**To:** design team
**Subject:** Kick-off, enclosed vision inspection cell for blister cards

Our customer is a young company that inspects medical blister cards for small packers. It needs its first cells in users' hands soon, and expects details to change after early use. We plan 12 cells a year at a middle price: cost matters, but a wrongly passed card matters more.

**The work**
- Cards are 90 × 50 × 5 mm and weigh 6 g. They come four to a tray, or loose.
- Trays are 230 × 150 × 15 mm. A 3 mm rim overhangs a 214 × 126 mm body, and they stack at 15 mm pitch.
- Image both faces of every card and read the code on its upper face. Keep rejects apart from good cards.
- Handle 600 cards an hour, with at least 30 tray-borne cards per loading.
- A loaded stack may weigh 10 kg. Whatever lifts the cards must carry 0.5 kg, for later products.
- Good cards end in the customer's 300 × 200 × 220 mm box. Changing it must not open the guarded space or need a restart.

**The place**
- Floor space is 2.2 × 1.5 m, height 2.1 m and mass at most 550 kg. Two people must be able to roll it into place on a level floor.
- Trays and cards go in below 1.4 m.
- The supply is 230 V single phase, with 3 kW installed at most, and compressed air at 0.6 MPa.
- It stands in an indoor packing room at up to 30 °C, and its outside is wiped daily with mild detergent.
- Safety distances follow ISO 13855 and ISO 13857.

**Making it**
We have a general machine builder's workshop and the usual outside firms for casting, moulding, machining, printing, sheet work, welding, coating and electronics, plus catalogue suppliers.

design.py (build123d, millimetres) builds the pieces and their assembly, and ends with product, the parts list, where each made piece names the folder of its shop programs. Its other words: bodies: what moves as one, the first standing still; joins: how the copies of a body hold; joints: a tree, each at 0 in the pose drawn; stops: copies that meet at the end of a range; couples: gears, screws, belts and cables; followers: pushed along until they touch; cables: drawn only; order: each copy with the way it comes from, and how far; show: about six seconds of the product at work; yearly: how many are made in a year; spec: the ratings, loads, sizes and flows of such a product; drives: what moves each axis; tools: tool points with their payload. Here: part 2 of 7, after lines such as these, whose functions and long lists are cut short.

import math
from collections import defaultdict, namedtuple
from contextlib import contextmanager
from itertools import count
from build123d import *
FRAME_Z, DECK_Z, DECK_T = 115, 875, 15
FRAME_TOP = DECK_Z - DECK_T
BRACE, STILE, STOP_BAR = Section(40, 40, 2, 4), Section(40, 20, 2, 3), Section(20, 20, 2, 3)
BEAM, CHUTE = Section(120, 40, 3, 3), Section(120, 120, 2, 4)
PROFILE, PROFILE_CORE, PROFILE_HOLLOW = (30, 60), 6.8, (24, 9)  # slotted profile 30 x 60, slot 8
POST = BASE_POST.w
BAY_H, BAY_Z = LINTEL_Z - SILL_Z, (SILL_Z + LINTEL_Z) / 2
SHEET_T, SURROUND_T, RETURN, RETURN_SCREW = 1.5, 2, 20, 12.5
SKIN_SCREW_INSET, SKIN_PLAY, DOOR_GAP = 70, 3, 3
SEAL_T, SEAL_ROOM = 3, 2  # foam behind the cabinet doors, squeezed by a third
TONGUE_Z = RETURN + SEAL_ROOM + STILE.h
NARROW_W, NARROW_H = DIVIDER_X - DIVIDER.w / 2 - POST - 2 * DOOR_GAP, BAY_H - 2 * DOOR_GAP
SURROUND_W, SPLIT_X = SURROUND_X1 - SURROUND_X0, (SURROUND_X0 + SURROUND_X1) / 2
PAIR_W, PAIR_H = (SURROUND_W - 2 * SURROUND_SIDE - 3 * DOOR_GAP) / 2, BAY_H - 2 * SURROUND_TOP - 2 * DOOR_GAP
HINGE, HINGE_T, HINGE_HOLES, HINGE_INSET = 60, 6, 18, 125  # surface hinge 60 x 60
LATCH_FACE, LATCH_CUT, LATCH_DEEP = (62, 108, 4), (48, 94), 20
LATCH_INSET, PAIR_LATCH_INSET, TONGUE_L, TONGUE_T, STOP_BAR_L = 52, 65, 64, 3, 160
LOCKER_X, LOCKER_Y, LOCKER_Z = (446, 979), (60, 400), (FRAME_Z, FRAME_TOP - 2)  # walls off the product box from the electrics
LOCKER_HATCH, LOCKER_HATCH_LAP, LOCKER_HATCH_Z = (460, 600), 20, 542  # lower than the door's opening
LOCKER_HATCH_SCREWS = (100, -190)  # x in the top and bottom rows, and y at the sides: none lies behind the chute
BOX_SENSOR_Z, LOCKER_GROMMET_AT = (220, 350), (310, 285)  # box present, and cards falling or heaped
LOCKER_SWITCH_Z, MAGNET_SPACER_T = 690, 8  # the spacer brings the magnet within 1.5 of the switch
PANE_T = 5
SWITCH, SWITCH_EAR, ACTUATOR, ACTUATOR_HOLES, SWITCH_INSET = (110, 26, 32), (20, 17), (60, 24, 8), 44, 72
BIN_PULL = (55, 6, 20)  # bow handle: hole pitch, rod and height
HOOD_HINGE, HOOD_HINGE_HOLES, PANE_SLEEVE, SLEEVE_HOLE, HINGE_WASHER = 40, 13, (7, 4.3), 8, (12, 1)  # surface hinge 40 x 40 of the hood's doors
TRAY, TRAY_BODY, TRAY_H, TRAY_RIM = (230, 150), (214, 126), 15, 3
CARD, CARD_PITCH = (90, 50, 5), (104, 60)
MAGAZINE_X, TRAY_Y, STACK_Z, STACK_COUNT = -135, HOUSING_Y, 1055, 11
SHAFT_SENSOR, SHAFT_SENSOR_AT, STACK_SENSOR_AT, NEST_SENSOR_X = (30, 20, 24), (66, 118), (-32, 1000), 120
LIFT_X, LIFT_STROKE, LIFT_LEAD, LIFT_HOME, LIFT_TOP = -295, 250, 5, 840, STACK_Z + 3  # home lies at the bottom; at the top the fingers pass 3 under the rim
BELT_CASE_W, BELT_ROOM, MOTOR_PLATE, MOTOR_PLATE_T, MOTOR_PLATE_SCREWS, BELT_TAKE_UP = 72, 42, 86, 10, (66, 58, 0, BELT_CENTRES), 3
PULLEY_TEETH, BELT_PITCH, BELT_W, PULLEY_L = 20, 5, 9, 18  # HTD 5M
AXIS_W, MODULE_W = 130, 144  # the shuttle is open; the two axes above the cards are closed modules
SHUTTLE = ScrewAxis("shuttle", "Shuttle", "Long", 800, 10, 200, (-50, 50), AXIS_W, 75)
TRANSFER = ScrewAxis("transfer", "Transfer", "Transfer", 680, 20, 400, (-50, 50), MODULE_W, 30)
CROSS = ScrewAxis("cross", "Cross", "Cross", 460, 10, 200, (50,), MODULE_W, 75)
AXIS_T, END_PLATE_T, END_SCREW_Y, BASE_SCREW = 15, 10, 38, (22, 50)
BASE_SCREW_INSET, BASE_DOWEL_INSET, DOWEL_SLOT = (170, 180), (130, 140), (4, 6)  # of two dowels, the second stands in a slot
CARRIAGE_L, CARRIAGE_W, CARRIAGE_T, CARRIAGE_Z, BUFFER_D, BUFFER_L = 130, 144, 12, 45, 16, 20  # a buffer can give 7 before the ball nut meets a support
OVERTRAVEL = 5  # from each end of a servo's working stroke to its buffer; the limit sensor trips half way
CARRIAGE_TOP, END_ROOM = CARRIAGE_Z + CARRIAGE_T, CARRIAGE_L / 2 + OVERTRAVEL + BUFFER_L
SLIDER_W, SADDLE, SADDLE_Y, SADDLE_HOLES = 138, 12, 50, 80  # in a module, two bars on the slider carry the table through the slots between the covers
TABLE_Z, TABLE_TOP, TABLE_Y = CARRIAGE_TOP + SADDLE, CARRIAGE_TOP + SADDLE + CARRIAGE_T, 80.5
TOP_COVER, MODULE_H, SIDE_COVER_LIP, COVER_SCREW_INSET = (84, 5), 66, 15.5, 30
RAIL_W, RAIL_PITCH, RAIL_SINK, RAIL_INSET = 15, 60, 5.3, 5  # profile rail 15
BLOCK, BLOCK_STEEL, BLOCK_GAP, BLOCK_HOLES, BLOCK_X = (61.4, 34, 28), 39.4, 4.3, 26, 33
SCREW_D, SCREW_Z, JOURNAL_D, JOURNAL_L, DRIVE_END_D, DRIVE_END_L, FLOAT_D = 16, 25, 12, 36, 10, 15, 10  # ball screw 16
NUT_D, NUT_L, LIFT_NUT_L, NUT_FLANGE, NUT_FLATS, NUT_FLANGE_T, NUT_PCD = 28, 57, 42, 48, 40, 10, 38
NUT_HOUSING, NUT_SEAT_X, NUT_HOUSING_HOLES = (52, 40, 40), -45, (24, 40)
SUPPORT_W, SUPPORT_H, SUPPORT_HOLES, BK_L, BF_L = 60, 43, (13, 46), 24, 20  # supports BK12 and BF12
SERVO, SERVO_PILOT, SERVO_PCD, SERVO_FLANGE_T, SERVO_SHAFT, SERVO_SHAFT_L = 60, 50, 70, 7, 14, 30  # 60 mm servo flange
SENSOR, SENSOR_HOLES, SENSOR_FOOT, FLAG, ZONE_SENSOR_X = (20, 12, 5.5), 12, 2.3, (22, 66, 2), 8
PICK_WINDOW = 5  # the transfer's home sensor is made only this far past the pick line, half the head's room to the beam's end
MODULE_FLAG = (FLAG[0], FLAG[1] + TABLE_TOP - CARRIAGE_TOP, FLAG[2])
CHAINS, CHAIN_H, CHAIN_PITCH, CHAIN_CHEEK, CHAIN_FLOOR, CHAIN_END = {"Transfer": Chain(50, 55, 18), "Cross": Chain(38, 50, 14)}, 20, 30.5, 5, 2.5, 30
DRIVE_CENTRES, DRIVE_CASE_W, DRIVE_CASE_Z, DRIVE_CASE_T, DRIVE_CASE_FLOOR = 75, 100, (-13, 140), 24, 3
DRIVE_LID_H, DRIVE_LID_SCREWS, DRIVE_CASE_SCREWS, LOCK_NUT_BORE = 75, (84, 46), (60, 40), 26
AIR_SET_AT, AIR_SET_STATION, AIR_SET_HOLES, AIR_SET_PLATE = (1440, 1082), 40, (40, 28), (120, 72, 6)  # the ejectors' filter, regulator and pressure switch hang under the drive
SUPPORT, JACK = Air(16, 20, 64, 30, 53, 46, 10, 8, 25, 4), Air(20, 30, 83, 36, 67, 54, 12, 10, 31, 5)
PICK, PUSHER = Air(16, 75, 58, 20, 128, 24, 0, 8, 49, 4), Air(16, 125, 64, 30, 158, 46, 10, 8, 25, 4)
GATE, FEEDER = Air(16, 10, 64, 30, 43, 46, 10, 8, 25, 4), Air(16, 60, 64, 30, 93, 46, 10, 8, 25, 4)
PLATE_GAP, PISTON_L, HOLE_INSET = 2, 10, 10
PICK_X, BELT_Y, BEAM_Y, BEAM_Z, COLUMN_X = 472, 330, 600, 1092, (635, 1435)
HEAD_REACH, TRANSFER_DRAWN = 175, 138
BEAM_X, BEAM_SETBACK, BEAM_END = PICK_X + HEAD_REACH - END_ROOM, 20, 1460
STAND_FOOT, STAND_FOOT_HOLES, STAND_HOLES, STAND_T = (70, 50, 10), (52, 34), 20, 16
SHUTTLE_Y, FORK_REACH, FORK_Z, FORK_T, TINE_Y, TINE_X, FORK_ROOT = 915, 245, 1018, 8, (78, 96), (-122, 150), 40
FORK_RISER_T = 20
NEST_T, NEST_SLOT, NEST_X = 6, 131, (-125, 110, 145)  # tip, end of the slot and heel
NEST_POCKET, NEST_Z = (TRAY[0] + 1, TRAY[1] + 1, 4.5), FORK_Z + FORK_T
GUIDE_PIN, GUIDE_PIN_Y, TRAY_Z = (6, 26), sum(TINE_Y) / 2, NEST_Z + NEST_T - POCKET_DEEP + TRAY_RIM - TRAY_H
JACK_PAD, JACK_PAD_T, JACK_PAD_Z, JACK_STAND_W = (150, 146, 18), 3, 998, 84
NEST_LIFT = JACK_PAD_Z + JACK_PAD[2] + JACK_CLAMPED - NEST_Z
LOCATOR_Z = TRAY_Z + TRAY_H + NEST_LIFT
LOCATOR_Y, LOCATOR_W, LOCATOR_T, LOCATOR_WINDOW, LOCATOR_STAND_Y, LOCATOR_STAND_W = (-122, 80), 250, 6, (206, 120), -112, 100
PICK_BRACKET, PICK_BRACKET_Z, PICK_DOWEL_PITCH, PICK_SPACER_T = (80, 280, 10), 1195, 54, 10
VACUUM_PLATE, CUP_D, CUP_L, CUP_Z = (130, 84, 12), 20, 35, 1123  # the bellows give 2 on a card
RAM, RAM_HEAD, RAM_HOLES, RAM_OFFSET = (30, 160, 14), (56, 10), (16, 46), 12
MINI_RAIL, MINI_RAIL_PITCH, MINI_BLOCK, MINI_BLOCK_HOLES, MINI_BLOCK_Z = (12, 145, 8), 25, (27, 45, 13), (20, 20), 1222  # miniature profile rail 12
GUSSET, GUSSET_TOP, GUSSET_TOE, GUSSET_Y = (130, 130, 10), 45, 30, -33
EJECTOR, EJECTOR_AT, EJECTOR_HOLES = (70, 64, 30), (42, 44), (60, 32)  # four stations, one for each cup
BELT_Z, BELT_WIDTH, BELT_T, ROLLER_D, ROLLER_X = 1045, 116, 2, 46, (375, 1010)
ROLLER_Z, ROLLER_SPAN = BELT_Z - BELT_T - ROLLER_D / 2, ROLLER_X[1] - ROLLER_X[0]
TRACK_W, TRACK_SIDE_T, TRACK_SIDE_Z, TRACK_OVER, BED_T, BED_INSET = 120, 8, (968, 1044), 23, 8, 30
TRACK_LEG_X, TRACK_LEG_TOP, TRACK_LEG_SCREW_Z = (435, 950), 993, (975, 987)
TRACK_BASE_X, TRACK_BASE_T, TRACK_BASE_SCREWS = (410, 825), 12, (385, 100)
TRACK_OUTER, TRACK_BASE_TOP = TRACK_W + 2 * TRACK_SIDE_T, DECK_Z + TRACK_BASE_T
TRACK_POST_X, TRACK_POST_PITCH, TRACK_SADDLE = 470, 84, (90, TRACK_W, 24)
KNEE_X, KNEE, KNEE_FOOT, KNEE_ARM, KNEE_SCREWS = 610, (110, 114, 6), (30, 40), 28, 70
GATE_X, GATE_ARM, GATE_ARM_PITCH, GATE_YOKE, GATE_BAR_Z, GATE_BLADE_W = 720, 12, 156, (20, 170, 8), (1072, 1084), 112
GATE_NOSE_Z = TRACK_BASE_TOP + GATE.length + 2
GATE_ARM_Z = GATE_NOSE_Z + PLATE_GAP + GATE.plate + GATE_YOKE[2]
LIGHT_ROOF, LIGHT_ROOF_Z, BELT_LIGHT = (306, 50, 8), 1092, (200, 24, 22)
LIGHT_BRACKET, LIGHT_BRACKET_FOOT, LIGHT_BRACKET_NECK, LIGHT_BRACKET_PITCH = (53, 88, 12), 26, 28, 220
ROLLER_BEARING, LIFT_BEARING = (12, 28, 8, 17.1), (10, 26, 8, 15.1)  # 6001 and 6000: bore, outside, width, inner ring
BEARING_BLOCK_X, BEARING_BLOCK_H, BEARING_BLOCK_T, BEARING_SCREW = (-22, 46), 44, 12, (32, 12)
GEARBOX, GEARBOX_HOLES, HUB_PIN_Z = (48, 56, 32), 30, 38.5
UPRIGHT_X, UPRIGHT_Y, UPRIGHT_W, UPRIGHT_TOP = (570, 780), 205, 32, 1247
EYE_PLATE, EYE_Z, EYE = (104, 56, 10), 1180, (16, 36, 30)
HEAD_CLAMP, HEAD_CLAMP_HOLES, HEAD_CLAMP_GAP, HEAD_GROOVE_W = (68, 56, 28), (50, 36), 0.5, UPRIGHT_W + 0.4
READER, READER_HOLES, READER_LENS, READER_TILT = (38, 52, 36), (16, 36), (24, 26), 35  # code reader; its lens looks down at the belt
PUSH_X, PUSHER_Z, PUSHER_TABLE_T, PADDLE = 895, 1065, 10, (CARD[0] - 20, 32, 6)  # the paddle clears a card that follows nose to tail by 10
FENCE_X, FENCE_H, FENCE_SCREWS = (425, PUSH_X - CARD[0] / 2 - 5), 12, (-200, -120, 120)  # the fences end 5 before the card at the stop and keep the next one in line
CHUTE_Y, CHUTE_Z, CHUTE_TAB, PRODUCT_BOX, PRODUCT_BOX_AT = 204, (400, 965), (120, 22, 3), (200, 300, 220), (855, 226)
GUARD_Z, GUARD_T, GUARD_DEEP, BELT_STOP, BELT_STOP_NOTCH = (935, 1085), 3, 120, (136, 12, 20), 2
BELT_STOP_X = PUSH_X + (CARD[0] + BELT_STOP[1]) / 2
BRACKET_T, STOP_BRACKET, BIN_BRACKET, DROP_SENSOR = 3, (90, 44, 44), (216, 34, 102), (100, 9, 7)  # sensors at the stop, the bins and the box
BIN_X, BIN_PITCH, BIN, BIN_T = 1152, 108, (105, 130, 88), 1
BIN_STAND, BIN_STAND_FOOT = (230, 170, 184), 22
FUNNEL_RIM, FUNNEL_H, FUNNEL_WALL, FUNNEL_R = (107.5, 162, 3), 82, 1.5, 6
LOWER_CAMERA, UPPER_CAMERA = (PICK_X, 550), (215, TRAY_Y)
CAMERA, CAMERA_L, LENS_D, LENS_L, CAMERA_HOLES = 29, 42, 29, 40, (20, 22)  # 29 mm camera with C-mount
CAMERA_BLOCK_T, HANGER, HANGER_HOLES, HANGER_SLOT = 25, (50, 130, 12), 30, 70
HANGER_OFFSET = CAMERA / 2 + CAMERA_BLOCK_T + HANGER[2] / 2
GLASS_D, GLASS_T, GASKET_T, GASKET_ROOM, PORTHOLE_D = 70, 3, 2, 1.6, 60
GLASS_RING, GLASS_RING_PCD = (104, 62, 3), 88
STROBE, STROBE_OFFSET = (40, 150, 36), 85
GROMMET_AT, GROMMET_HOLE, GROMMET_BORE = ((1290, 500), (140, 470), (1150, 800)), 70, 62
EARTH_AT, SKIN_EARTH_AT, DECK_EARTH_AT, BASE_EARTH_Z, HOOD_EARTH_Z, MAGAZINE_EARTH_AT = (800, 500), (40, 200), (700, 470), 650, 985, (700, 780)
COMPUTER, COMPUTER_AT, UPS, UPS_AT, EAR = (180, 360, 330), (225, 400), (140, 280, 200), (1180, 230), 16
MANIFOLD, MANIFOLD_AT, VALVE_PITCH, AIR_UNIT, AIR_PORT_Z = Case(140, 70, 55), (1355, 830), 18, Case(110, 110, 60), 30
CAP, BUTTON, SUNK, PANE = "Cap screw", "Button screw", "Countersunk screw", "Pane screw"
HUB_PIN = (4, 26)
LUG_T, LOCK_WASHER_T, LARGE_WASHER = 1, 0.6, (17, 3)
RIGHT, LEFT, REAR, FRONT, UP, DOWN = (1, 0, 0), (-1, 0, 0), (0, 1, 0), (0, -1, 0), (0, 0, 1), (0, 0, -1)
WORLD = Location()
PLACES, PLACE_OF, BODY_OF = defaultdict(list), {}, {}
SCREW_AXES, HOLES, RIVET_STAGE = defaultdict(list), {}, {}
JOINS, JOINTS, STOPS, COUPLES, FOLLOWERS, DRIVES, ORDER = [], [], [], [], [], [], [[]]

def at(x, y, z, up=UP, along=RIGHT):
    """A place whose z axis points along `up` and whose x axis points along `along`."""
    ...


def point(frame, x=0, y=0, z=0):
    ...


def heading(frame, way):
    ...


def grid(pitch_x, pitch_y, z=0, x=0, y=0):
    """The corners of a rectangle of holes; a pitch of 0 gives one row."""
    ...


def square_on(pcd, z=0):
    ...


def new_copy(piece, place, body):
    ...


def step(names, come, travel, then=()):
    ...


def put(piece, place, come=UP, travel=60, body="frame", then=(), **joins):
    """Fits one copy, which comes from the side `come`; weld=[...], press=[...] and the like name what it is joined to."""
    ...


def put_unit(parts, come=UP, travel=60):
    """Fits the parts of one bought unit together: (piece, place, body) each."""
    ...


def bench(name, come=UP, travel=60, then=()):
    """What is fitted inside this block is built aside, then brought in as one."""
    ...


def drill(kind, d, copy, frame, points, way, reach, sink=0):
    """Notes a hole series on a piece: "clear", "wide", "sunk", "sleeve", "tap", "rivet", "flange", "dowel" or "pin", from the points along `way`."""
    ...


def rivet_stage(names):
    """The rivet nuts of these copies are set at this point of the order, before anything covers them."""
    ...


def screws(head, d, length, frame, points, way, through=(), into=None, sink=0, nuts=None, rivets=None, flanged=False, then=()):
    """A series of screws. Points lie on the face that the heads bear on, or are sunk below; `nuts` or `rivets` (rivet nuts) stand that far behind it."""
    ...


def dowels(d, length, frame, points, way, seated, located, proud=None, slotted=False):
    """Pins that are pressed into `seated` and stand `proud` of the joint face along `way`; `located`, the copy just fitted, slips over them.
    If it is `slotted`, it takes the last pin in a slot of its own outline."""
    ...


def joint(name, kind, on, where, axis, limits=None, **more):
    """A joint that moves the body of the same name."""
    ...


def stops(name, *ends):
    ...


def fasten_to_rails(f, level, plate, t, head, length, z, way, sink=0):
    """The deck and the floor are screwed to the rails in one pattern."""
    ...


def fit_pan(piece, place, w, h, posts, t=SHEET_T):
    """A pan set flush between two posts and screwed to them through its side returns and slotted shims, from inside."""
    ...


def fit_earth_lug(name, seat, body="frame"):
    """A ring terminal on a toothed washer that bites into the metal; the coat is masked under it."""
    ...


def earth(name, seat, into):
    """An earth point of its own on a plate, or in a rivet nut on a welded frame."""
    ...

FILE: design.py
def fit_locker(floor):
    """The left one of the paired doors opens on the product box alone; its switch holds the cell stopped while the box is changed."""
    mid_y, mid_z, sides = sum(LOCKER_Y) / 2, sum(LOCKER_Z) / 2, []
    for piece, x, inward in (("Locker left side", LOCKER_X[0], 1), ("Locker right side", LOCKER_X[1], -1)):
        side = put(piece, at(x, mid_y, mid_z, (inward, 0, 0), (0, inward, 0)), UP, 800)
        rivet_stage([side])
        sides.append((side, x + inward * RETURN_SCREW))
        screws(BUTTON, 5, 12, WORLD, grid(0, 240, FRAME_Z + SHEET_T, sides[-1][1], mid_y), DOWN, [side], floor, rivets=SHEET_T)
    right, wall_x = sides[1][0], LOCKER_X[1] - SHEET_T
    put("Sheet grommet", at(wall_x, *LOCKER_GROMMET_AT, LEFT, REAR), LEFT, snap=[right])
    for piece, size, z in zip(("Presence sensor", "Drop sensor"), (SENSOR, DROP_SENSOR), BOX_SENSOR_Z):
        seat = at(wall_x, CHUTE_Y, z, LEFT, REAR)
        screws(CAP, 3, 12, seat, grid(SENSOR_HOLES, 0, size[2]), DOWN, [put(piece, seat, LEFT), right], sink=size[2] - SENSOR_FOOT, nuts=SENSOR_FOOT + SHEET_T)
    back = put("Locker back", at(sum(LOCKER_X) / 2, LOCKER_Y[1] - SHEET_T, mid_z, FRONT), UP, 800)
    for side, x in sides:
        screws(BUTTON, 5, 12, WORLD, [(x, LOCKER_Y[1] - 2 * SHEET_T, mid_z + k * 280) for k in (-1, 0, 1)], REAR, [back], side, rivets=SHEET_T)
    rivet_stage([back])
    return back


def fill_locker(back, floor):
    """The hatch before PLC, safety relay and fuses swings past the chute and leaves by the door; the box is lifted over the sill."""
    (w, h), (row_x, side_y), inset = LOCKER_HATCH, LOCKER_HATCH_SCREWS, LOCKER_HATCH_LAP / 2
    place = at(sum(LOCKER_X) / 2, LOCKER_Y[1] - 2 * SHEET_T, LOCKER_HATCH_Z, FRONT)
    hatch = put("Locker hatch", place, DOWN, 55, then=[(-120, 0, 0), (0, -450, 0)])
    ORDER[-1][-1]["turn"] = {"at": point(place, w / 2), "axis": list(UP), "angle": 45}
    spots = [*grid(2 * row_x, h - 2 * inset, SHEET_T), *grid(w - 2 * inset, 0, SHEET_T, 0, side_y), (inset - w / 2, -side_y, SHEET_T)]
    screws(BUTTON, 5, 12, place, spots, DOWN, [hatch], back, rivets=SHEET_T)
    put("Product box", at(*PRODUCT_BOX_AT, FRAME_Z), UP, 58, then=[(-100, 0, 0), (0, -450, 0)], rests=[floor])


def hang_door(name, piece, place, w, h, t, post, hand):
    """A door in the place of a pan, on two hinges at its -x edge (hand = -1) or +x edge; gives the door and the step that screws it to its post."""
    pin_x, hinge_y = hand * (w + DOOR_GAP) / 2, h / 2 - HINGE_INSET
    door, leaves = put(piece, place, body=name), []
    hinge, holes, d = ("Hinge", HINGE_HOLES, 5) if t < PANE_T else ("Hood hinge", HOOD_HINGE_HOLES, 4)
    for y in (-hinge_y, hinge_y):
        seat = place * at(pin_x, y, 0, DOWN, (-hand, 0, 0))
        fixed, moving = put_unit([(f"{hinge} frame leaf", seat, "frame"), (f"{hinge} door leaf", seat, name)], heading(place, DOWN))
        spots = grid(0, 2 * holes, HINGE_T, holes)
        if t < PANE_T and point(seat)[2] > point(place)[2]:  # a steel door's earth strap lies under a nut of its upper hinge
            spot = spots.pop()
            lug = fit_earth_lug(name, seat * at(*spot[:2], -t, DOWN, LEFT), name)
            screws(SUNK, 5, 16, seat, [spot], DOWN, [moving, door, lug], nuts=HINGE_T + t + LOCK_WASHER_T + LUG_T)
        if t < PANE_T:
            screws(SUNK, 5, 16, seat, spots, DOWN, [moving, door], nuts=HINGE_T + t)
        else:  # the nuts draw washers onto sleeves as long as the pane is thick, so the polycarbonate doesn't carry their preload
            drill("sleeve", d, door, seat, spots, DOWN, HINGE_T + t)
            for ring, z in (("Pane sleeve", 0), ("Hinge washer", -t)):
                step([new_copy(ring, seat * at(x, y, z, DOWN), name) for x, y, _ in spots], heading(place, UP), 20)
            screws(SUNK, d, 20, seat, spots, DOWN, [moving], nuts=HINGE_T + t + HINGE_WASHER[1])
        leaves.append((seat, fixed, moving))
    joint(name, "hinge", "frame", point(place, pin_x, 0, -HINGE_T), heading(place, (0, -hand, 0)), [0, 180])
    stops(name, (180, *leaves[0][1:]))
    return door, lambda: [screws(SUNK, d, 16, seat, grid(0, 2 * holes, HINGE_T, -holes), DOWN, [fixed], post, rivets=HINGE_T) for seat, fixed, _ in leaves]


def fit_locker_switch(stile):
    """It stands on the stile's left face, inside the locker's door."""
    seat = at(SPLIT_X - STILE.w / 2, TONGUE_Z - STILE.h / 2, LOCKER_SWITCH_Z, LEFT, UP)
    screws(CAP, 4, 25, seat, grid(SWITCH[0] - SWITCH_EAR[0], 0, SWITCH_EAR[1]), DOWN, [put("Door switch", seat, LEFT)], stile, rivets=SWITCH_EAR[1])


def fit_locker_magnet(door):
    seat, body = at(SPLIT_X - STILE.w / 2 - SWITCH[2] + ACTUATOR[1] / 2, SHEET_T, LOCKER_SWITCH_Z, REAR, UP), BODY_OF[door]
    spacer = put("Magnet spacer", seat, REAR, body=body)
    magnet = put("Door switch magnet", seat * at(0, 0, MAGNET_SPACER_T), REAR, body=body)
    screws(BUTTON, 4, 16, seat, grid(ACTUATOR_HOLES, 0, -SHEET_T), UP, [door, spacer], magnet)


def fit_cabinet_doors(f):
    surround = fit_pan("Door surround", at(SPLIT_X, 0, BAY_Z, REAR), SURROUND_W, BAY_H, (f["divider"], f["front right"]), SURROUND_T)
    rivet_stage([surround])
    strips = (("stop", "Stop seal", POST + NARROW_W - DOOR_GAP / 2), ("stile", "Stile seal", SPLIT_X))
    seals = {name: put(piece, at(x, RETURN + SEAL_ROOM, BAY_Z, FRONT), FRONT, glue=[f[name]]) for name, piece, x in strips}
    fit_locker_switch(f["stile"])
    doors = [
        ("narrow door", "Narrow door", at(POST + DOOR_GAP + NARROW_W / 2, 0, BAY_Z, REAR), NARROW_W, NARROW_H, LATCH_INSET, f["front left"], seals["stop"]),
        ("left door", "Locker door", at(SPLIT_X - (PAIR_W + DOOR_GAP) / 2, 0, BAY_Z, REAR), PAIR_W, PAIR_H, PAIR_LATCH_INSET, surround, seals["stile"]),
        ("right door", "Cabinet door", at(SPLIT_X + (PAIR_W + DOOR_GAP) / 2, 0, BAY_Z, REAR, LEFT), PAIR_W, PAIR_H, PAIR_LATCH_INSET, surround, seals["stile"]),
    ]
    for name, piece, place, w, h, inset, post, stop in doors:
        latch, seat = f"{name} latch", place * at(w / 2 - inset, 0, 0)
        with bench(name, FRONT):
            door, screw_on = hang_door(name, piece, place, w, h, SHEET_T, post, -1)
            housing, grip = put_unit([("Latch housing", seat, name), ("Latch grip", seat, latch)], FRONT)
            strap = put("Latch strap", seat * at(0, 0, SHEET_T), REAR, body=name)
            screws(BUTTON, 4, 6, seat, grid(0, 70, LATCH_DEEP + 2), DOWN, [strap], housing)
            if piece == "Locker door":
                fit_locker_magnet(door)
        screw_on()
        tongue = put("Latch tongue", seat * at(0, 0, TONGUE_Z), REAR, 20, latch)
        screws(BUTTON, 5, 10, seat, [(0, 0, TONGUE_Z + TONGUE_T)], DOWN, [tongue], grip, then=[(0, 40, 0)])
        joint(latch, "hinge", name, point(seat), heading(seat, UP), [0, 90], holds_by=[housing, grip])
        next(j for j in JOINTS if j["name"] == name)["after"] = {latch: 90}
        stops(name, (0, door, stop))


# ---------------------------------------------------------------- layout: deck and axes
def fit_camera(hanger_copy, facing, drop):
    """A camera on its block and slotted hanger. The hanger's y runs down from its top end, and its z away from the lens axis."""
    hanger = PLACE_OF[hanger_copy]
    block = put("Camera block", hanger * at(0, drop, -CAMERA_BLOCK_T), FRONT)
    camera = put("Camera", hanger * at(0, drop, -CAMERA_BLOCK_T - CAMERA / 2, (0, facing, 0), (facing, 0, 0)), FRONT)
    screws(CAP, 3, 40, hanger, grid(*CAMERA_HOLES, HANGER[2], 0, drop), DOWN, [block], camera)


def hang_plate(x, y, z, under, length, sink, thickness):
    hanger = put("Camera hanger", at(x, y + HANGER_OFFSET - HANGER[2] / 2, z, REAR), DOWN)
    screws(CAP, 5, length, WORLD, grid(HANGER_HOLES, 0, z + thickness, x, y + HANGER_OFFSET), DOWN, [under], hanger, sink)
    return hanger


def fit_deck(f):
    with bench("deck", UP, 200):
        deck = put("Deck", at(0, 0, FRAME_TOP))
        earth("deck", at(*DECK_EARTH_AT, FRAME_TOP, DOWN), deck)
        fit_camera(hang_plate(*LOWER_CAMERA, FRAME_TOP, deck, 20, 5.5, DECK_T), -1, 72)
    fasten_to_rails(f, "top", deck, DECK_T, CAP, 20, DECK_Z, DOWN, 7)
    window = at(*LOWER_CAMERA, DECK_Z)
    put("Window gasket", window * at(0, 0, -GLASS_T - GASKET_ROOM))
    put("Camera window", window * at(0, 0, -GLASS_T))
    screws(BUTTON, 4, 10, window, square_on(GLASS_RING_PCD, GLASS_RING[2]), DOWN, [put("Window ring", window)], deck)
    for side in (-1, 1):
        seat = window * at(side * STROBE_OFFSET, 0, 0, UP, (-side, 0, 0))
        screws(CAP, 4, 10, seat, grid(0, STROBE[1] + EAR, 3), DOWN, [put("Bar strobe", seat)], deck)
    for x, y in GROMMET_AT:
        put("Cable grommet", at(x, y, DECK_Z), press=[deck])
    seat = at(*MANIFOLD_AT, DECK_Z)
    screws(CAP, 4, 12, seat, grid(0, MANIFOLD.h + EAR, 3), DOWN, [put("Valve manifold", seat)], deck)
    return deck


def stand(piece, x, y, deck, along=RIGHT, t=STAND_T):
    """An upright on a foot that is screwed to the deck."""
    place = at(x, y, DECK_Z, UP, along)
    with bench(f"{piece} at {x}"):
        foot = put("Stand foot", place)
        upright = put(piece, place * at(0, t / 2, STAND_FOOT[2], FRONT))
        screws(CAP, 6, 16, place, grid(STAND_HOLES, 0), UP, [foot], upright, 6.5)
    screws(CAP, 6, 20, place, grid(*STAND_FOOT_HOLES, STAND_FOOT[2]), DOWN, [foot], deck)
    return upright


def axis_length(axis):
    return axis.stroke + 2 * END_ROOM


def rail_holes(axis):
    holes = int((axis_length(axis) - 2 * RAIL_INSET - 12) // RAIL_PITCH) + 1
    return [axis_length(axis) / 2 + (k - (holes - 1) / 2) * RAIL_PITCH for k in range(holes)]


def sensor_places(axis):
    """Limit, home and limit, each with its side of the base. On the gantry the home sensor also reports the free lane;
    the transfer's switches close to its limit sensor, so it stands on the other side with a flag of its own."""
    beyond = FLAG[0] / 2 + OVERTRAVEL / 2
    home = (END_ROOM + PICK_WINDOW - FLAG[0] / 2, 1) if axis is TRANSFER else (END_ROOM + ZONE_SENSOR_X, -1)
    return (END_ROOM - beyond, -1), home, (END_ROOM + axis.stroke + beyond, -1)


def servo_drive(name, parts, watts, lead, speed, brake=False, efficiency=0.9, slip=math.inf):
    """Thrust of a servo on its ball screw; the peak is three times the rated torque, unless a hub slips first."""
    torque = {200: 0.64, 400: 1.27}[watts]
    rated, peak = (round(min(times * torque, slip) * 2 * math.pi * efficiency / (lead / 1000)) for times in (1, 3))
    DRIVES.append({"joint": name, "by": parts, "rated": rated, "peak": peak, "speed": speed, "brake": brake})


def base_screws(axis):
    first, last = BASE_SCREW_INSET[0], axis_length(axis) - BASE_SCREW_INSET[1]
    return [(first + k * (last - first) / 3, y, 0) for k in range(4) for y in (-BASE_SCREW[0], BASE_SCREW[0])]


def base_dowels(axis):
    if axis is CROSS:
        return [(BEAM_Y - BELT_Y + END_ROOM + side * BASE_SCREW[1], 0, -AXIS_T) for side in (-1, 1)]
    return [(x, 0, -AXIS_T) for x in (BASE_DOWEL_INSET[0], axis_length(axis) - BASE_DOWEL_INSET[1])]


def fit_sensor(seat, on, body="frame", piece="Limit sensor", size=SENSOR, over=()):
    screws(CAP, 3, 10 if over else 8, seat, grid(SENSOR_HOLES, 0, size[2]), DOWN, [put(piece, seat, heading(seat, UP), 20, body), *over], on, size[2] - SENSOR_FOOT)

def fit_belt_drive(end, plate, screw, turning):
    """Belt case, servo and brake on the outer face of the transfer's end plate; z points away from it and y up. The brake stops the carriage when the torque goes off."""
    out, lids = heading(end, UP), [end * at(0, SCREW_Z + y, DRIVE_CASE_T) for y in (0, DRIVE_CENTRES)]
    in_case, on_lid = at(0, 0, -PULLEY_L - 1.5), at(0, 0, MOTOR_PLATE_T, DOWN, LEFT)
    case = put("Drive case", end, out, 80)
    screws(CAP, 5, 25, end, grid(*DRIVE_CASE_SCREWS, DRIVE_CASE_T, 0, SCREW_Z), DOWN, [case], plate, 8)
    drill("clear", 4, case, end, [(-DRIVE_CASE_W / 2, SCREW_Z + 8, DRIVE_CASE_T - 4)], RIGHT, 15)  # for the key of the pulley's clamp screw
    pulley = put("Screw pulley", lids[0] * in_case, out, 80, turning, clamp=[screw])
    belt = put("Transfer belt", lids[0] * in_case * at(0, 0, 2, UP, REAR), out, 80)
    with bench("transfer motor", out, 40):
        slide, flange = put("Drive motor plate", lids[1]), lids[1] * on_lid
        motor = put_unit([("Servo 400 W", flange, "frame"), ("Servo 400 W rotor", flange, "transfer motor")], out, 40)
        screws(CAP, 5, 16, flange, square_on(SERVO_PCD, -SERVO_FLANGE_T), UP, motor[:1], slide)
        driver = put("Drive pulley", lids[1] * in_case, heading(end, DOWN), 30, "transfer motor", clamp=motor[1:])
    screws(CAP, 4, 20, lids[1], grid(*DRIVE_LID_SCREWS, MOTOR_PLATE_T), DOWN, [], case)
    lid, flange = put("Brake plate", lids[0], out), lids[0] * on_lid
    screws(CAP, 4, 20, lids[0], grid(*DRIVE_LID_SCREWS, MOTOR_PLATE_T), DOWN, [lid], case)
    brake, hub = put_unit([("Screw brake", flange, "frame"), ("Screw brake hub", flange, turning)], out, 40)
    JOINS.append([hub, screw, "clamp"])
    screws(CAP, 5, 16, flange, square_on(SERVO_PCD, -SERVO_FLANGE_T), UP, [brake], lid)
    joint("transfer motor", "hinge", "frame", point(lids[1]), out)
    COUPLES.append({"follows": "transfer motor", "drive": turning, "between": [driver, pulley], "belt": belt})
    return motor


def close_module(axis, frame, on, x, base, ends, slider, table_piece):
    """Top and side covers, and the table on its two bars; gives the table and the side covers."""
    length, covers = axis_length(axis), []
    top = put(f"{axis.label} top cover", frame * at(-END_PLATE_T, 0, MODULE_H - TOP_COVER[1], UP, FRONT), body=on)
    for plate, end in zip(ends, (-END_PLATE_T / 2, length + END_PLATE_T / 2)):
        screws(BUTTON, 4, 12, frame, grid(0, TOP_COVER[0] - 14, MODULE_H, end), DOWN, [top], plate)
    for piece, side in (("sensor cover", -1), ("side cover", 1)):
        face = side * (axis.width / 2 + SHEET_T)
        covers.append(put(f"{axis.label} {piece}", frame * at(length / 2, face, (MODULE_H - AXIS_T) / 2, (0, -side, 0), (side, 0, 0)), heading(frame, (0, side, 0)), 20, on))
        spots = [(length / 2 + k * (length / 2 - COVER_SCREW_INSET), face, -AXIS_T / 2) for k in (-1, 0, 1)]
        screws(BUTTON, 4, 10, frame, spots, (0, -side, 0), covers[-1:], base)
    bars = [put("Saddle bar", frame * at(x - CARRIAGE_L / 2, y, CARRIAGE_TOP, UP, FRONT), body=axis.name) for y in (-SADDLE_Y, SADDLE_Y)]
    table = put(table_piece, frame * at(x, 0, TABLE_Z), body=axis.name)
    for bar, y in zip(bars, (-SADDLE_Y, SADDLE_Y)):
        screws(CAP, 5, 30, frame, [(x + k * SADDLE_HOLES / 2, y, TABLE_TOP) for k in (-1, 1)], DOWN, [table, bar], slider, 5.2)
    return table, covers


def fit_screw_axis(axis, frame, on, drawn, speed, under, fixings, carriage_piece, **more):
    """Base, rails, ball screw, servo and carriage. `drawn` is how far the carriage stands from the idle end of its working stroke."""
    name, turning, length, x = axis.name, f"{axis.name} screw", axis_length(axis), END_ROOM + drawn
    forward, back, closed, in_line = heading(frame, RIGHT), heading(frame, LEFT), axis.width == MODULE_W, axis is not TRANSFER
    base = put(f"{axis.label} base", frame * at(0, 0, -AXIS_T), body=on)
    dowels(6, 16, frame, base_dowels(axis), UP, under, base, slotted=True)
    screws(CAP, 6, 20 if under in RIVET_STAGE else 16, frame, fixings, DOWN, [base], under, 8, rivets=AXIS_T * (under in RIVET_STAGE))
    risers, blocks = [], []
    for y in axis.rails:
        rail = put(f"{axis.kind} rail", frame * at(length / 2, y, 0), body=on)
        screws(CAP, 4, 16, frame, [(hole, y, RAIL_W) for hole in rail_holes(axis)], DOWN, [rail], base, RAIL_SINK)
        blocks += [(put("Rail block", frame * at(x + dx, y, 0), back, x + dx + 50, name), x + dx, y) for dx in (BLOCK_X, -BLOCK_X)]
    shoulder, seat = frame * at(length - axis.back, 0, SCREW_Z, LEFT, REAR), frame * at(x + NUT_SEAT_X, 0, SCREW_Z, RIGHT, REAR)
    with bench(turning):
        screw, nut = put_unit([(f"{axis.label} ball screw", shoulder, turning), (f"{axis.label} ball nut", seat, name)])
        housing = put("Nut housing", seat, forward, length - x, name)
        screws(BUTTON, 5, 20, seat, square_on(NUT_PCD, -NUT_FLANGE_T), UP, [nut], housing)
        fixed, _ = put_unit([("Fixed support", frame * at(length - axis.back, 0, 0), on), ("Fixed support bearing", shoulder, turning)], forward)
        floating, ring = put_unit([("Floating support", frame, on), ("Floating support bearing", frame * at(BF_L, 0, SCREW_Z, LEFT, REAR), turning)], back)
        JOINS.append([ring, screw, "press"])
        if in_line:
            coupling = put("Coupling", shoulder * at(0, 0, -JOURNAL_L, DOWN), forward, body=turning, clamp=[screw])
    screws(CAP, 5, 45, frame, grid(*SUPPORT_HOLES, SUPPORT_H, length - axis.back + BK_L / 2 - 1), DOWN, [fixed], base, 7)
    screws(CAP, 5, 45, frame, grid(0, SUPPORT_HOLES[1], SUPPORT_H, BF_L / 2), DOWN, [floating], base, 7)
    buffers, ends = [], []
    for piece, end, side in zip(("Module end plate", f"{axis.label} end plate") if closed else ("Idle end plate", "Motor plate"), (0, length), (-1, 1)):
        outer = frame * at(end + side * END_PLATE_T, 0, 0, (-side, 0, 0), (0, -side, 0))
        plate = put(piece, outer * at(0, 0, END_PLATE_T, DOWN, LEFT), forward if side > 0 else UP, 90, on)
        ends.append(plate)
        if side > 0 and in_line:
            dowels(6, 16, frame, grid(0, 2 * BASE_SCREW[0], -AXIS_T / 2, end), RIGHT, base, plate, 6, slotted=True)
        screws(CAP, 6, 16 if closed else 20, outer, grid(2 * END_SCREW_Y, 0, 0, 0, -AXIS_T / 2), UP, [plate], base, 6.2 * closed)
        spots = [(end, y, (BLOCK[2] + CARRIAGE_Z) / 2) for y in axis.rails]
        drill("tap", 4, plate, frame, spots, (side, 0, 0), 8)
        buffers.append([put("Buffer", frame * at(*spot, (-side, 0, 0), REAR), heading(outer, UP), 10, on) for spot in spots][0])
    if in_line:
        flange = frame * at(length + END_PLATE_T, 0, SCREW_Z, LEFT, FRONT)
        motor = put_unit([(f"Servo {axis.watts} W", flange, on), (f"Servo {axis.watts} W rotor", flange, turning)], forward, 40)
        JOINS.append([coupling, motor[1], "clamp"])
        screws(CAP, 5, 16, flange, square_on(SERVO_PCD, -SERVO_FLANGE_T), UP, [motor[0]], plate)
    else:
        motor = fit_belt_drive(frame * at(length + END_PLATE_T, 0, 0, RIGHT, REAR), plate, screw, turning)
    risers = {y: put("Block riser", frame * at(x, y, BLOCK[2]), body=name) for y in axis.rails}
    carriage = put("Slider plate" if closed else carriage_piece, frame * at(x, 0, CARRIAGE_Z), body=name)
    for block, block_x, y in blocks:
        screws(CAP, 4, 25, frame, grid(BLOCK_HOLES, BLOCK_HOLES, CARRIAGE_TOP, block_x, y), DOWN, [carriage, risers[y]], block, 8.5)  # the block is tapped 5 deep
    screws(CAP, 5, 16, frame, grid(*NUT_HOUSING_HOLES, CARRIAGE_TOP, x + NUT_SEAT_X + NUT_HOUSING[2] / 2), DOWN, [carriage], housing, 5.5)
    carriage, covers = close_module(axis, frame, on, x, base, ends, carriage, carriage_piece) if closed else (carriage, [])
    for spot, side in sensor_places(axis):
        seat = frame * at(spot, side * (axis.width / 2 + SHEET_T * closed), 2 - SENSOR[1] / 2, (0, side, 0))
        fit_sensor(seat, base, on, over=covers[:1] if side < 0 else covers[1:])
    piece, flag, y, top = ("Module sensor flag", MODULE_FLAG, TABLE_Y, TABLE_TOP) if closed else ("Sensor flag", FLAG, CARRIAGE_W / 2, CARRIAGE_TOP)
    for side in sorted({side for _, side in sensor_places(axis)}):
        edge = frame * at(x, side * y, top - flag[1] / 2, (0, side, 0), (-side, 0, 0))
        screws(BUTTON, 3, 8, edge, grid(10, 0, flag[2], 0, (flag[1] - CARRIAGE_T) / 2), DOWN, [put(piece, edge, heading(edge, UP), 20, name)], carriage)
    limits = [-drawn - OVERTRAVEL, axis.stroke - drawn + OVERTRAVEL]
    joint(name, "slide", on, point(frame, x, 0, SCREW_Z), forward, limits, **more)
    joint(turning, "hinge", on, point(shoulder), forward)
    stops(name, *((end, risers[axis.rails[0]], buffer) for end, buffer in zip(limits, buffers)))
    COUPLES.insert(0, {"follows": turning, "drive": name, "ratio": -360 / axis.lead, "between": [screw, nut], "unit": True})
    servo_drive(name, motor, axis.watts, axis.lead, speed)
    return base, carriage, covers


def fit_cylinder(name, piece, air, nose, on, into, speed, length, out=0, over=()):
    """A guided cylinder whose z is its stroke and whose +y face lies on `into`; it is drawn `out` mm extended. At 0.5 MPa it is rated by its pull and peaks at its push."""
    parts = put_unit([(f"{piece} cylinder", nose, on), (f"{piece} cylinder slide", nose * at(0, 0, out), name)], heading(nose, FRONT))
    screws(CAP, air.screw, length, nose, [(x, -air.t / 2, z) for x in (-air.holes / 2, air.holes / 2) for z in (-HOLE_INSET, HOLE_INSET - air.length)], REAR, [parts[0], *over], into, air.screw)
    force = round(0.5 * math.pi * air.bore**2 / 4 * (1 if air.guide else 2))
    joint(name, "slide", on, point(nose), heading(nose, UP), [-out, air.stroke - out])
    stops(name, (-out, *parts), (air.stroke - out, *parts))
    DRIVES.append({"joint": name, "by": parts, "rated": round(0.75 * force), "peak": force, "speed": speed, "brake": name == "pick"})  # the pick's brake is a check valve
    return parts[1], nose * at(0, 0, out + PLATE_GAP + air.plate)


SHUTTLE_FRAME = at(MAGAZINE_X + FORK_REACH - END_ROOM, SHUTTLE_Y, DECK_Z + AXIS_T)
TRANSFER_FRAME = at(BEAM_X, BEAM_Y, BEAM_Z + BEAM.h + AXIS_T)
CARRIAGE_X = BEAM_X + END_ROOM + TRANSFER_DRAWN
CROSS_FRAME = at(CARRIAGE_X, BELT_Y - END_ROOM, BEAM_Z + BEAM.h + 2 * AXIS_T + TABLE_TOP, UP, REAR)
HEAD_X, HEAD_TOP = CARRIAGE_X - HEAD_REACH, point(CROSS_FRAME, z=TABLE_TOP)[2]
RAM_X, RAM_Z = HEAD_X - RAM_OFFSET, CUP_Z + CUP_L + VACUUM_PLATE[2]
BRACKET_BACK = RAM_X + RAM[2] / 2 + MINI_BLOCK[2] + PICK_BRACKET[2]
FORK_RISER_H = FORK_Z - DECK_Z - AXIS_T - CARRIAGE_TOP
JACK_NOSE_Z, PUSHER_NOSE_Y = JACK_PAD_Z - JACK.plate - PLATE_GAP, BELT_Y + TRACK_W / 2 + 2 + PADDLE[2] + PUSHER.plate + PLATE_GAP
PUSHER_TABLE_Z = PUSHER_Z - PUSHER.t / 2 - PUSHER_TABLE_T
CHAIN_DRAWN = {"Transfer": TRANSFER_DRAWN - TRANSFER.stroke / 2, "Cross": -CROSS.stroke / 2}  # the moving end, from the fixed one
CHAIN_FRAMES = {
    "Transfer": at(CARRIAGE_X + MODULE_W / 2 - CHAIN_DRAWN["Transfer"], BEAM_Y + BEAM.w / 2 + 51, point(CROSS_FRAME, z=-AXIS_T)[2] - 2 * CHAINS["Transfer"].radius - CHAIN_H),
    "Cross": at(CARRIAGE_X - MODULE_W / 2 - SHEET_T - 31, BELT_Y + CARRIAGE_L / 2 - CHAIN_DRAWN["Cross"], HEAD_TOP - 2 * CHAINS["Cross"].radius, UP, REAR),
}


def fit_shuttle(deck):
    jack_stand = stand("Jack stand", PICK_X, TRAY_Y - (JACK.t + STAND_T) / 2, deck)
    slide, face = fit_cylinder("jack", "Jack", JACK, at(PICK_X, TRAY_Y, JACK_NOSE_Z, UP, LEFT), "frame", jack_stand, 100, 40)
    pad = put("Jack pad", face, body="jack")
    screws(BUTTON, 5, 10, face, grid(30, 0, JACK_PAD_T), DOWN, [pad], slide)
    _, carriage, _ = fit_screw_axis(SHUTTLE, SHUTTLE_FRAME, "frame", PICK_X - MAGAZINE_X, 300, deck, base_screws(SHUTTLE), "Carriage plate", after={"lift": -LIFT_STROKE, **{name: -SUPPORT.stroke for name in SUPPORTS}})
    x, top = PICK_X + FORK_REACH, FORK_Z + FORK_T
    risers, pin_x = [], BASE_SCREW[0] / 2
    for y, side in ((SHUTTLE_Y, -1), (SHUTTLE_Y + BASE_SCREW[1], 1)):
        risers.append((put("Fork riser", at(x, y + FORK_RISER_T / 2, FORK_Z - FORK_RISER_H / 2, FRONT), body="shuttle"), y))
        dowels(5, 16, WORLD, [(x + side * pin_x, y, FORK_Z - FORK_RISER_H)], UP, carriage, risers[-1][0])
    centre = at(PICK_X, TRAY_Y, FORK_Z)
    fork = put("Shuttle fork", centre, body="shuttle")
    for (riser, y), side in zip(risers, (1, -1)):
        dowels(5, 16, WORLD, [(x + side * pin_x, y, FORK_Z)], UP, riser, fork, 7)
    for riser, y in risers:
        screws(CAP, 6, 90, WORLD, grid(2 * BASE_SCREW[0], 0, top, x, y), DOWN, [fork, riser], carriage)
    with bench("nest"):
        seat = at(PICK_X, TRAY_Y, NEST_Z)
        nest = put("Tray nest", seat, body="nest")
        drill("tap", 4, nest, seat, grid(0, 2 * GUIDE_PIN_Y), UP, NEST_T)
        for spot in grid(0, 2 * GUIDE_PIN_Y):
            put("Guide pin", seat * at(*spot), DOWN, body="nest")
    joint("nest", "slide", "shuttle", point(seat), UP, [0, NEST_LIFT], lifts_off=True)
    FOLLOWERS.append({"joint": "nest", "between": [nest, pad], "toward": -1})
    tray = put("Tray", at(PICK_X, TRAY_Y, TRAY_Z), body="nest", rests=[nest])
    for spot in grid(*CARD_PITCH, TRAY_Z + TRAY_H - CARD[2] - 1, PICK_X, TRAY_Y):
        put("Blister card", at(*spot), body="nest", rests=[tray])
    locator_stand = stand("Locator stand", PICK_X, TRAY_Y + LOCATOR_STAND_Y, deck)
    place = at(PICK_X, TRAY_Y, LOCATOR_Z)
    screws(CAP, 6, 16, place, grid(70, 0, LOCATOR_T, 0, LOCATOR_STAND_Y), DOWN, [put("Locating plate", place)], locator_stand)
    fit_sensor(at(NEST_SENSOR_X, TRAY_Y, DECK_Z), deck, piece="Tray sensor")


def fit_stop_sensors(stop):
    """One looks down on each row's card at the stop, from above the paddle's way."""
    _, reach, height = STOP_BRACKET
    back = BELT_STOP_X + BELT_STOP[1] / 2 + BRACKET_T
    place = at(back - reach / 2, BELT_Y, BELT_Z + 2 + height, DOWN, FRONT)
    with bench("stop sensors"):
        bracket = put("Stop sensor bracket", place)
        for spot in grid(CARD_PITCH[1], 0, BRACKET_T, 0, reach / 2 - SENSOR[1]):
            fit_sensor(place * at(*spot), bracket, piece="Presence sensor")
    screws(BUTTON, 4, 12, WORLD, grid(0, CARD_PITCH[1], BELT_Z + BELT_STOP[2] / 2, back, BELT_Y), LEFT, [bracket], stop)


def fit_track_base(deck):
    """A plate under the belt, with the two posts of its idle end and the gate's cylinder."""
    place, posts = at(sum(TRACK_BASE_X) / 2, BELT_Y, DECK_Z), []
    with bench("track base"):
        base = put("Track base", place)
        for x, y, z in grid(0, TRACK_POST_PITCH, TRACK_BASE_TOP, TRACK_POST_X, BELT_Y):
            posts.append((put("Track post", at(x, y, z, UP, REAR)), y))
            screws(CAP, 8, 20, WORLD, grid(PROFILE[0], 0, DECK_Z, x, y), UP, [base], posts[-1][0], 8.5)
        saddle = put("Track saddle", at(TRACK_POST_X, BELT_Y, TRACK_LEG_TOP - TRACK_SADDLE[2]))
        for post, y in posts:
            screws(CAP, 8, 35, WORLD, grid(PROFILE[0], 0, TRACK_LEG_TOP, TRACK_POST_X, y), DOWN, [saddle], post, 8.5)
        mount = put("Gate stand", at(GATE_X - GATE.t / 2, BELT_Y, TRACK_BASE_TOP, LEFT, FRONT))
        screws(CAP, 6, 16, WORLD, grid(0, 48, DECK_Z, GATE_X - (GATE.t + STAND_T) / 2, BELT_Y), UP, [base], mount, 6.5)
        slide, face = fit_cylinder("gate", "Gate", GATE, at(GATE_X, BELT_Y, GATE_NOSE_Z, UP, REAR), "frame", mount, 100, 35)
        yoke = put("Gate yoke", at(*point(face)), body="gate")
        screws(BUTTON, 4, 12, face, grid(24, 0, GATE_YOKE[2]), DOWN, [yoke], slide, 2.5)
    screws(CAP, 6, 16, place, grid(*TRACK_BASE_SCREWS, TRACK_BASE_T), DOWN, [base], deck, 6.5)
    return base, saddle, yoke


def fit_knee(base, plate, side):
    """A bracket that props a side of the track, left of its middle."""
    w, h, t = KNEE
    face = BELT_Y + side * (TRACK_OUTER / 2 + t)
    knee = put("Track knee", at(KNEE_X, face + t * (side < 0), DECK_Z + 1, FRONT), (0, side, 0), 30)
    screws(CAP, 5, 12, WORLD, grid(KNEE_SCREWS, 0, DECK_Z + h - 10, KNEE_X - w / 2, face), (0, -side, 0), [knee], plate)
    screws(CAP, 5, 16, WORLD, [(KNEE_X - KNEE_FOOT[0] / 2, face, DECK_Z + TRACK_BASE_T / 2)], (0, -side, 0), [knee], base)


def fit_gate(yoke):
    """Its blade stands 1 above the belt and holds each load square for the code readers; the cylinder under the track lifts it by two arms."""
    spots = grid(0, GATE_ARM_PITCH, GATE_ARM_Z, GATE_X, BELT_Y)
    arms = [put("Gate arm", at(x, y + GATE_ARM / 2, z, FRONT), body="gate") for x, y, z in spots]
    blade = put("Gate blade", at(GATE_X - GATE_ARM / 2, BELT_Y, BELT_Z + 1, RIGHT, REAR), body="gate")
    for arm, (x, y, _) in zip(arms, spots):
        screws(CAP, 5, 20, WORLD, [(x, y, GATE_BAR_Z[1])], DOWN, [blade], arm)
        screws(CAP, 5, 16, WORLD, [(x, y, GATE_ARM_Z - GATE_YOKE[2])], UP, [yoke], arm, then=[(0, -200, 0)] if y < BELT_Y else [(0, 80, 0), (0, 0, 400)])


def fit_belt_light(plate, mid_x):
    """A bar light under a roof along the rear side throws low light across the cards for the code readers."""
    reach, height, t = LIGHT_BRACKET
    back, brackets = BELT_Y + TRACK_OUTER / 2 + reach, []
    for x, _, _ in grid(LIGHT_BRACKET_PITCH, 0, x=mid_x):
        place = at(x - t / 2, back - reach, LIGHT_ROOF_Z - height, RIGHT, REAR)
        brackets.append((put("Light bracket", place, REAR, 30), x))
        screws(CAP, 4, 60, place, grid(0, 13, t / 2, reach, LIGHT_BRACKET_FOOT / 2), LEFT, [brackets[-1][0]], plate)
    place = at(mid_x, back - 7, LIGHT_ROOF_Z)
    with bench("belt light"):
        roof = put("Light roof", place)
        light = put("Belt light", place * at(0, (BELT_LIGHT[1] - LIGHT_ROOF[1]) / 2, -BELT_LIGHT[2]), DOWN)
        screws(BUTTON, 4, 16, place, grid(BELT_LIGHT[0] - 30, 0, LIGHT_ROOF[2], 0, (BELT_LIGHT[1] - LIGHT_ROOF[1]) / 2), DOWN, [roof], light)
    for bracket, x in brackets:
        screws(BUTTON, 4, 16, WORLD, grid(0, 14, LIGHT_ROOF_Z + LIGHT_ROOF[2], x, back - LIGHT_BRACKET_NECK / 2), DOWN, [roof], bracket)


def fit_reader_head(upright, x):
    """A code reader and its trigger sensor on a plate; a grooved block clamps it to the upright at any height."""
    w, _, t = EYE_PLATE
    seat, offset = at(x, UPRIGHT_Y + STAND_T / 2, EYE_Z, FRONT), (w - HEAD_CLAMP[0]) / 2
    eye_x = offset + (w - EYE[0]) / 2 - 2
    with bench(f"reader at {x}", REAR, 20):
        plate = put("Sensor plate", seat * at(offset, 0, -t))
        screws(CAP, 3, 12, seat, grid(*READER_HOLES), DOWN, [plate], put("Code reader", seat * at(0, 0, -t, DOWN, LEFT), REAR, 20), 3.2)
        screws(CAP, 3, 12, seat, grid(0, 24, 0, eye_x), DOWN, [plate], put("Photo sensor", seat * at(eye_x, 0, -t, DOWN, LEFT), REAR, 20), 3.2)
    front = seat * at(0, 0, HEAD_CLAMP_GAP + HEAD_CLAMP[2], DOWN)
    screws(CAP, 5, 30, front, grid(*HEAD_CLAMP_HOLES), UP, [put("Head clamp", front, FRONT, 30, clamp=[upright])], plate, 7)


def fit_outfeed(deck):
    base, saddle, yoke = fit_track_base(deck)
    legs = [saddle, stand("Track leg", TRACK_LEG_X[1], BELT_Y, deck, REAR)]
    mid_x, bed_z, half = sum(ROLLER_X) / 2, BELT_Z - BELT_T - BED_T, TRACK_W / 2
    outer, turning = half + TRACK_SIDE_T, ("idler", "outfeed")

    def side_plate(side):
        plate = put("Track side", at(mid_x, BELT_Y + side * half, ROLLER_Z, (0, side, 0), (-side, 0, 0)), (0, side, 0))
        for leg, x in zip(legs, TRACK_LEG_X):
            screws(CAP, 5, 12, WORLD, [(x, BELT_Y + side * outer, z) for z in TRACK_LEG_SCREW_Z], (0, -side, 0), [plate], leg, 5.2)
        return plate

    def bed_screws(plate, side):
        screws(CAP, 4, 12, WORLD, [(mid_x + k * 230, BELT_Y + side * outer, bed_z + BED_T / 2) for k in (-1, 0, 1)], (0, -side, 0), [plate], bed, 4.2)

    def bearings(plate, side):
        for x, inward, body, roller in zip(ROLLER_X, (RIGHT, LEFT), turning, rollers):
            seat = at(x, BELT_Y + side * (outer + BEARING_BLOCK_T), ROLLER_Z, (0, -side, 0), inward)
            rings = seat * at(0, 0, BEARING_BLOCK_T - ROLLER_BEARING[2])
            outer_ring, inner_ring = put_unit([("Roller bearing outer ring", rings, "frame"), ("Roller bearing inner ring", rings, body)], (0, side, 0), 80)
            JOINS.append([inner_ring, roller, "press"])
            block = put("Bearing block", seat, (0, side, 0), 80)
            screws(CAP, 5, 20, seat, grid(0, 2 * BEARING_SCREW[1], 0, BEARING_SCREW[0]), UP, [], plate)
        return block, seat

    rear = side_plate(1)
    bed = put("Belt bed", at(mid_x, BELT_Y, bed_z))
    bed_screws(rear, 1)
    rollers = [put(piece, at(x, BELT_Y, ROLLER_Z, FRONT), FRONT, 150, body) for piece, x, body in zip(("Idler roller", "Drive roller"), ROLLER_X, turning)]
    bearings(rear, 1)
    belt = put("Outfeed belt", at(mid_x, BELT_Y, ROLLER_Z, FRONT), FRONT, 200)
    front = side_plate(-1)
    bed_screws(front, -1)
    block, seat = bearings(front, -1)
    stop = put("Belt stop", at(BELT_STOP_X, BELT_Y, TRACK_SIDE_Z[1] + BELT_STOP[2], DOWN, REAR))
    for plate, side in ((front, -1), (rear, 1)):
        screws(CAP, 4, 30, WORLD, [(BELT_STOP_X, BELT_Y + side * (half + TRACK_SIDE_T / 2), TRACK_SIDE_Z[1] + BELT_STOP[2])], DOWN, [stop], plate)
        y, top = BELT_Y + side * (half + TRACK_SIDE_T / 2), TRACK_SIDE_Z[1]
        fence = put("Belt fence", at(FENCE_X[0], y, top, UP, FRONT))
        screws(CAP, 4, 20, WORLD, [(mid_x + x, y, top + FENCE_H) for x in FENCE_SCREWS], DOWN, [fence], plate)
        fit_knee(base, plate, side)
    fit_gate(yoke)
    fit_belt_light(rear, mid_x)
    fit_stop_sensors(stop)
    face = at(*point(seat), FRONT)
    motor = put_unit([("Belt gear motor", face, "frame"), ("Belt gear motor hub", face, "outfeed")], FRONT)
    across = face * at(-HUB_PIN[1] / 2, 0, HUB_PIN_Z, RIGHT, REAR)
    drill("pin", HUB_PIN[0], rollers[1], across, [(0, 0, 0)], UP, HUB_PIN[1])
    put("Hub pin", across, RIGHT, 30, "outfeed", press=[motor[1], rollers[1]])
    screws(CAP, 4, 40, face, grid(GEARBOX_HOLES, GEARBOX_HOLES, GEARBOX[2]), DOWN, motor[:1], block)
    for name, x in zip(turning, ROLLER_X):
        joint(name, "hinge", "frame", [x, BELT_Y, ROLLER_Z], REAR)
    COUPLES.append({"follows": "idler", "drive": "outfeed", "between": rollers, "belt": belt})
    DRIVES.append({"joint": "outfeed", "by": motor, "rated": 2, "peak": 4, "speed": 360, "brake": False})
    for x in UPRIGHT_X:
        fit_reader_head(stand("Sensor upright", x, UPRIGHT_Y, deck), x)

def fit_sorting(deck, chute):
    y = PUSHER_NOSE_Y + PUSHER.length / 2
    upright, place = stand("Pusher stand", PUSH_X, y, deck, REAR), at(PUSH_X, y, PUSHER_TABLE_Z)
    table = put("Pusher table", place)
    screws(CAP, 6, 16, place, grid(0, 40, PUSHER_TABLE_T), DOWN, [table], upright, 6.5)
    slide, face = fit_cylinder("pusher", "Pusher", PUSHER, at(PUSH_X, PUSHER_NOSE_Y, PUSHER_Z, FRONT, LEFT), "frame", table, 300, 35)
    paddle = put("Pusher paddle", face * at(0, PUSHER_Z - BELT_Z - 1 - PADDLE[1] / 2, 0), FRONT, 20, "pusher")
    screws(BUTTON, 4, 12, face, grid(24, 0, PADDLE[2]), DOWN, [paddle], slide)
    place = at(PUSH_X, CHUTE_Y - CHUTE.h / 2 - GUARD_T, sum(GUARD_Z) / 2, REAR, LEFT)
    screws(BUTTON, 4, 6, place, grid(80, 0, 0, 0, (CHUTE_Z[1] - GUARD_Z[1]) / 2), UP, [put("Chute guard", place, FRONT, 130)], chute)


def fit_chute(deck):
    """The chute's rear wall is flush with the belt's side; a clear guard carries the other three up past the belt.
    Its mouth faces the locker's floor, so only a forearm can enter it, and the paddle, 646 above, stands still while the locker's door is open."""
    tab_place = at(PUSH_X, CHUTE_Y - (CHUTE.h + CHUTE_TAB[1]) / 2, DECK_Z)
    with bench("chute", UP, 500):
        chute = put("Outfeed chute", at(PUSH_X, CHUTE_Y, CHUTE_Z[0]))
        tab = put("Chute tab", tab_place, FRONT, weld=[chute])
    screws(CAP, 5, 12, tab_place, grid(80, 0, CHUTE_TAB[2], 0, -2), DOWN, [tab], deck)
    return chute


def fit_bins(deck):
    """Two bins for rejects, under the head's left and right cups. Behind each, one sensor sees the bin, and one the cards that fall or heap up at its rim.
    The bins are pushed home against the foot of the sensors' bracket."""
    place, wall = at(BIN_X, BELT_Y, DECK_Z), BIN[1] / 2 + BIN_BRACKET[1] - BRACKET_T
    with bench("bin sensors"):
        bracket = put("Bin sensor bracket", place * at(0, (BIN[1] + BIN_BRACKET[1]) / 2, 0, UP, LEFT))
        for x, y, _ in grid(BIN_PITCH, 0, y=wall):
            fit_sensor(place * at(x, y, BIN[2] / 2, FRONT), bracket, piece="Presence sensor")
            fit_sensor(place * at(x, y, (BIN[2] + BIN_STAND[2] - FUNNEL_H) / 2, FRONT), bracket, piece="Drop sensor", size=DROP_SENSOR)
    screws(CAP, 5, 12, place, grid(BIN_PITCH + 60, 0, BRACKET_T, 0, BIN[1] / 2 + 10), DOWN, [bracket], deck)
    rack = put("Bin stand", place * at(0, 0, BIN_STAND[2], DOWN))
    screws(BUTTON, 5, 10, place, grid(BIN_STAND[0] + BIN_STAND_FOOT + 2, 100, SHEET_T), DOWN, [rack], deck)
    for side in (-1, 1):
        put("Funnel", place * at(side * BIN_PITCH / 2, 0, BIN_STAND[2]), UP, 80, rests=[rack])
        seat = place * at(side * BIN_PITCH / 2, 0, 0)
        with bench(f"bin at {side}", FRONT, 170):
            box, front = put("Collecting bin", seat, rests=[deck]), seat * at(0, -BIN[1] / 2, BIN[2] / 2 + 2, FRONT, UP)
            screws(BUTTON, 3, 6, front, grid(BIN_PULL[0], 0, -BIN_T), UP, [box], put("Bin handle", front, FRONT))


def fit_air_set(beam):
    w, h, t = AIR_SET_PLATE
    place = at(AIR_SET_AT[0], BEAM_Y - BEAM.w / 2, BEAM_Z + BEAM.h - 2 - h / 2, FRONT)
    plate = put("Air set plate", place, FRONT)
    screws(BUTTON, 5, 16, place, grid(50, 0, t, -20, h / 2 - 12), DOWN, [plate], beam, rivets=t)
    seat = at(AIR_SET_AT[0], BEAM_Y - BEAM.w / 2 - t, AIR_SET_AT[1], FRONT)
    screws(CAP, 4, 40, seat, grid(*AIR_SET_HOLES, AIR_SET_STATION), DOWN, [put("Ejector air set", seat, FRONT, 30)], plate, 5.4)


def fit_pick_head(carriage):
    """The cylinder stands above the carriage on a gusseted bracket and drives a ram, whose rail runs in a block at the bracket's foot."""
    _, height, t = PICK_BRACKET
    face, level = at(BRACKET_BACK - t, BELT_Y, 0, LEFT, FRONT), HEAD_TOP - CARRIAGE_T / 2
    bracket = put("Pick bracket", face * at(0, PICK_BRACKET_Z + height / 2, -t), LEFT, body="cross")
    dowels(6, 16, face, grid(PICK_DOWEL_PITCH, 0, -t, 0, level), UP, carriage, bracket, slotted=True)
    screws(CAP, 5, 16, face, grid(24, 0, 0, 0, level), DOWN, [bracket], carriage, 5.2)
    corner = at(BRACKET_BACK, BELT_Y + GUSSET_Y + GUSSET[2] / 2, HEAD_TOP, FRONT)
    gusset = put("Pick gusset", corner, body="cross")
    screws(CAP, 4, 16, face, grid(0, 60, 0, -GUSSET_Y, HEAD_TOP + 80), DOWN, [bracket], gusset, 4.2)
    screws(CAP, 4, 20, corner, grid(40, 0, GUSSET[2] / 2, 45, -CARRIAGE_T), REAR, [carriage], gusset)
    seat = corner * at(*EJECTOR_AT, GUSSET[2])
    screws(CAP, 3, 25, seat, grid(*EJECTOR_HOLES, EJECTOR[2] - 10), DOWN, [put("Vacuum ejector", seat, FRONT, body="cross")], gusset)
    nose_z = RAM_Z + RAM[1] + PICK.plate + PLATE_GAP
    spacer = put("Pick spacer", face * at(0, nose_z + PICK.length / 2, 0), LEFT, body="cross")
    slide, tool = fit_cylinder("pick", "Pick", PICK, at(RAM_X, BELT_Y, nose_z, DOWN, REAR), "cross", bracket, 300, 35, over=[spacer])
    with bench("ram", LEFT, 40):
        ram = put("Pick ram", face * at(0, RAM_Z, MINI_BLOCK[2]), body="pick")
        back = face * at(0, RAM_Z + RAM[1] / 2, MINI_BLOCK[2], DOWN, LEFT)
        spots = [(0, (k - 2.5) * MINI_RAIL_PITCH, MINI_RAIL[2]) for k in range(6)]
        screws(CAP, 3, 10, back, spots, DOWN, [put("Pick rail", back, RIGHT, body="pick")], ram, 4.5)
        block = put("Pick rail block", face * at(0, MINI_BLOCK_Z, MINI_BLOCK[2], DOWN, LEFT), DOWN, 90, "cross")
    screws(CAP, 3, 10, face, grid(*MINI_BLOCK_HOLES, -t, 0, MINI_BLOCK_Z), UP, [bracket], block, 3.2)
    screws(CAP, 4, 16, tool, grid(RAM_HOLES[1], 0, RAM_HEAD[1]), DOWN, [ram], slide)
    place = at(HEAD_X, BELT_Y, CUP_Z + CUP_L)
    with bench("vacuum head", DOWN, 30):
        plate = put("Vacuum plate", place, body="pick")
        drill("tap", 5, plate, place, grid(*CARD_PITCH), UP, VACUUM_PLATE[2])
        for spot in grid(*CARD_PITCH):
            put_unit([("Suction cup stem", place * at(*spot), "pick"), ("Suction cup", place * at(*spot), "pick")], DOWN)
            put("Vacuum fitting", place * at(*spot[:2], VACUUM_PLATE[2]), body="pick")
    screws(CAP, 4, 20, place, grid(0, RAM_HOLES[0], 0, -RAM_OFFSET), UP, [plate], ram)
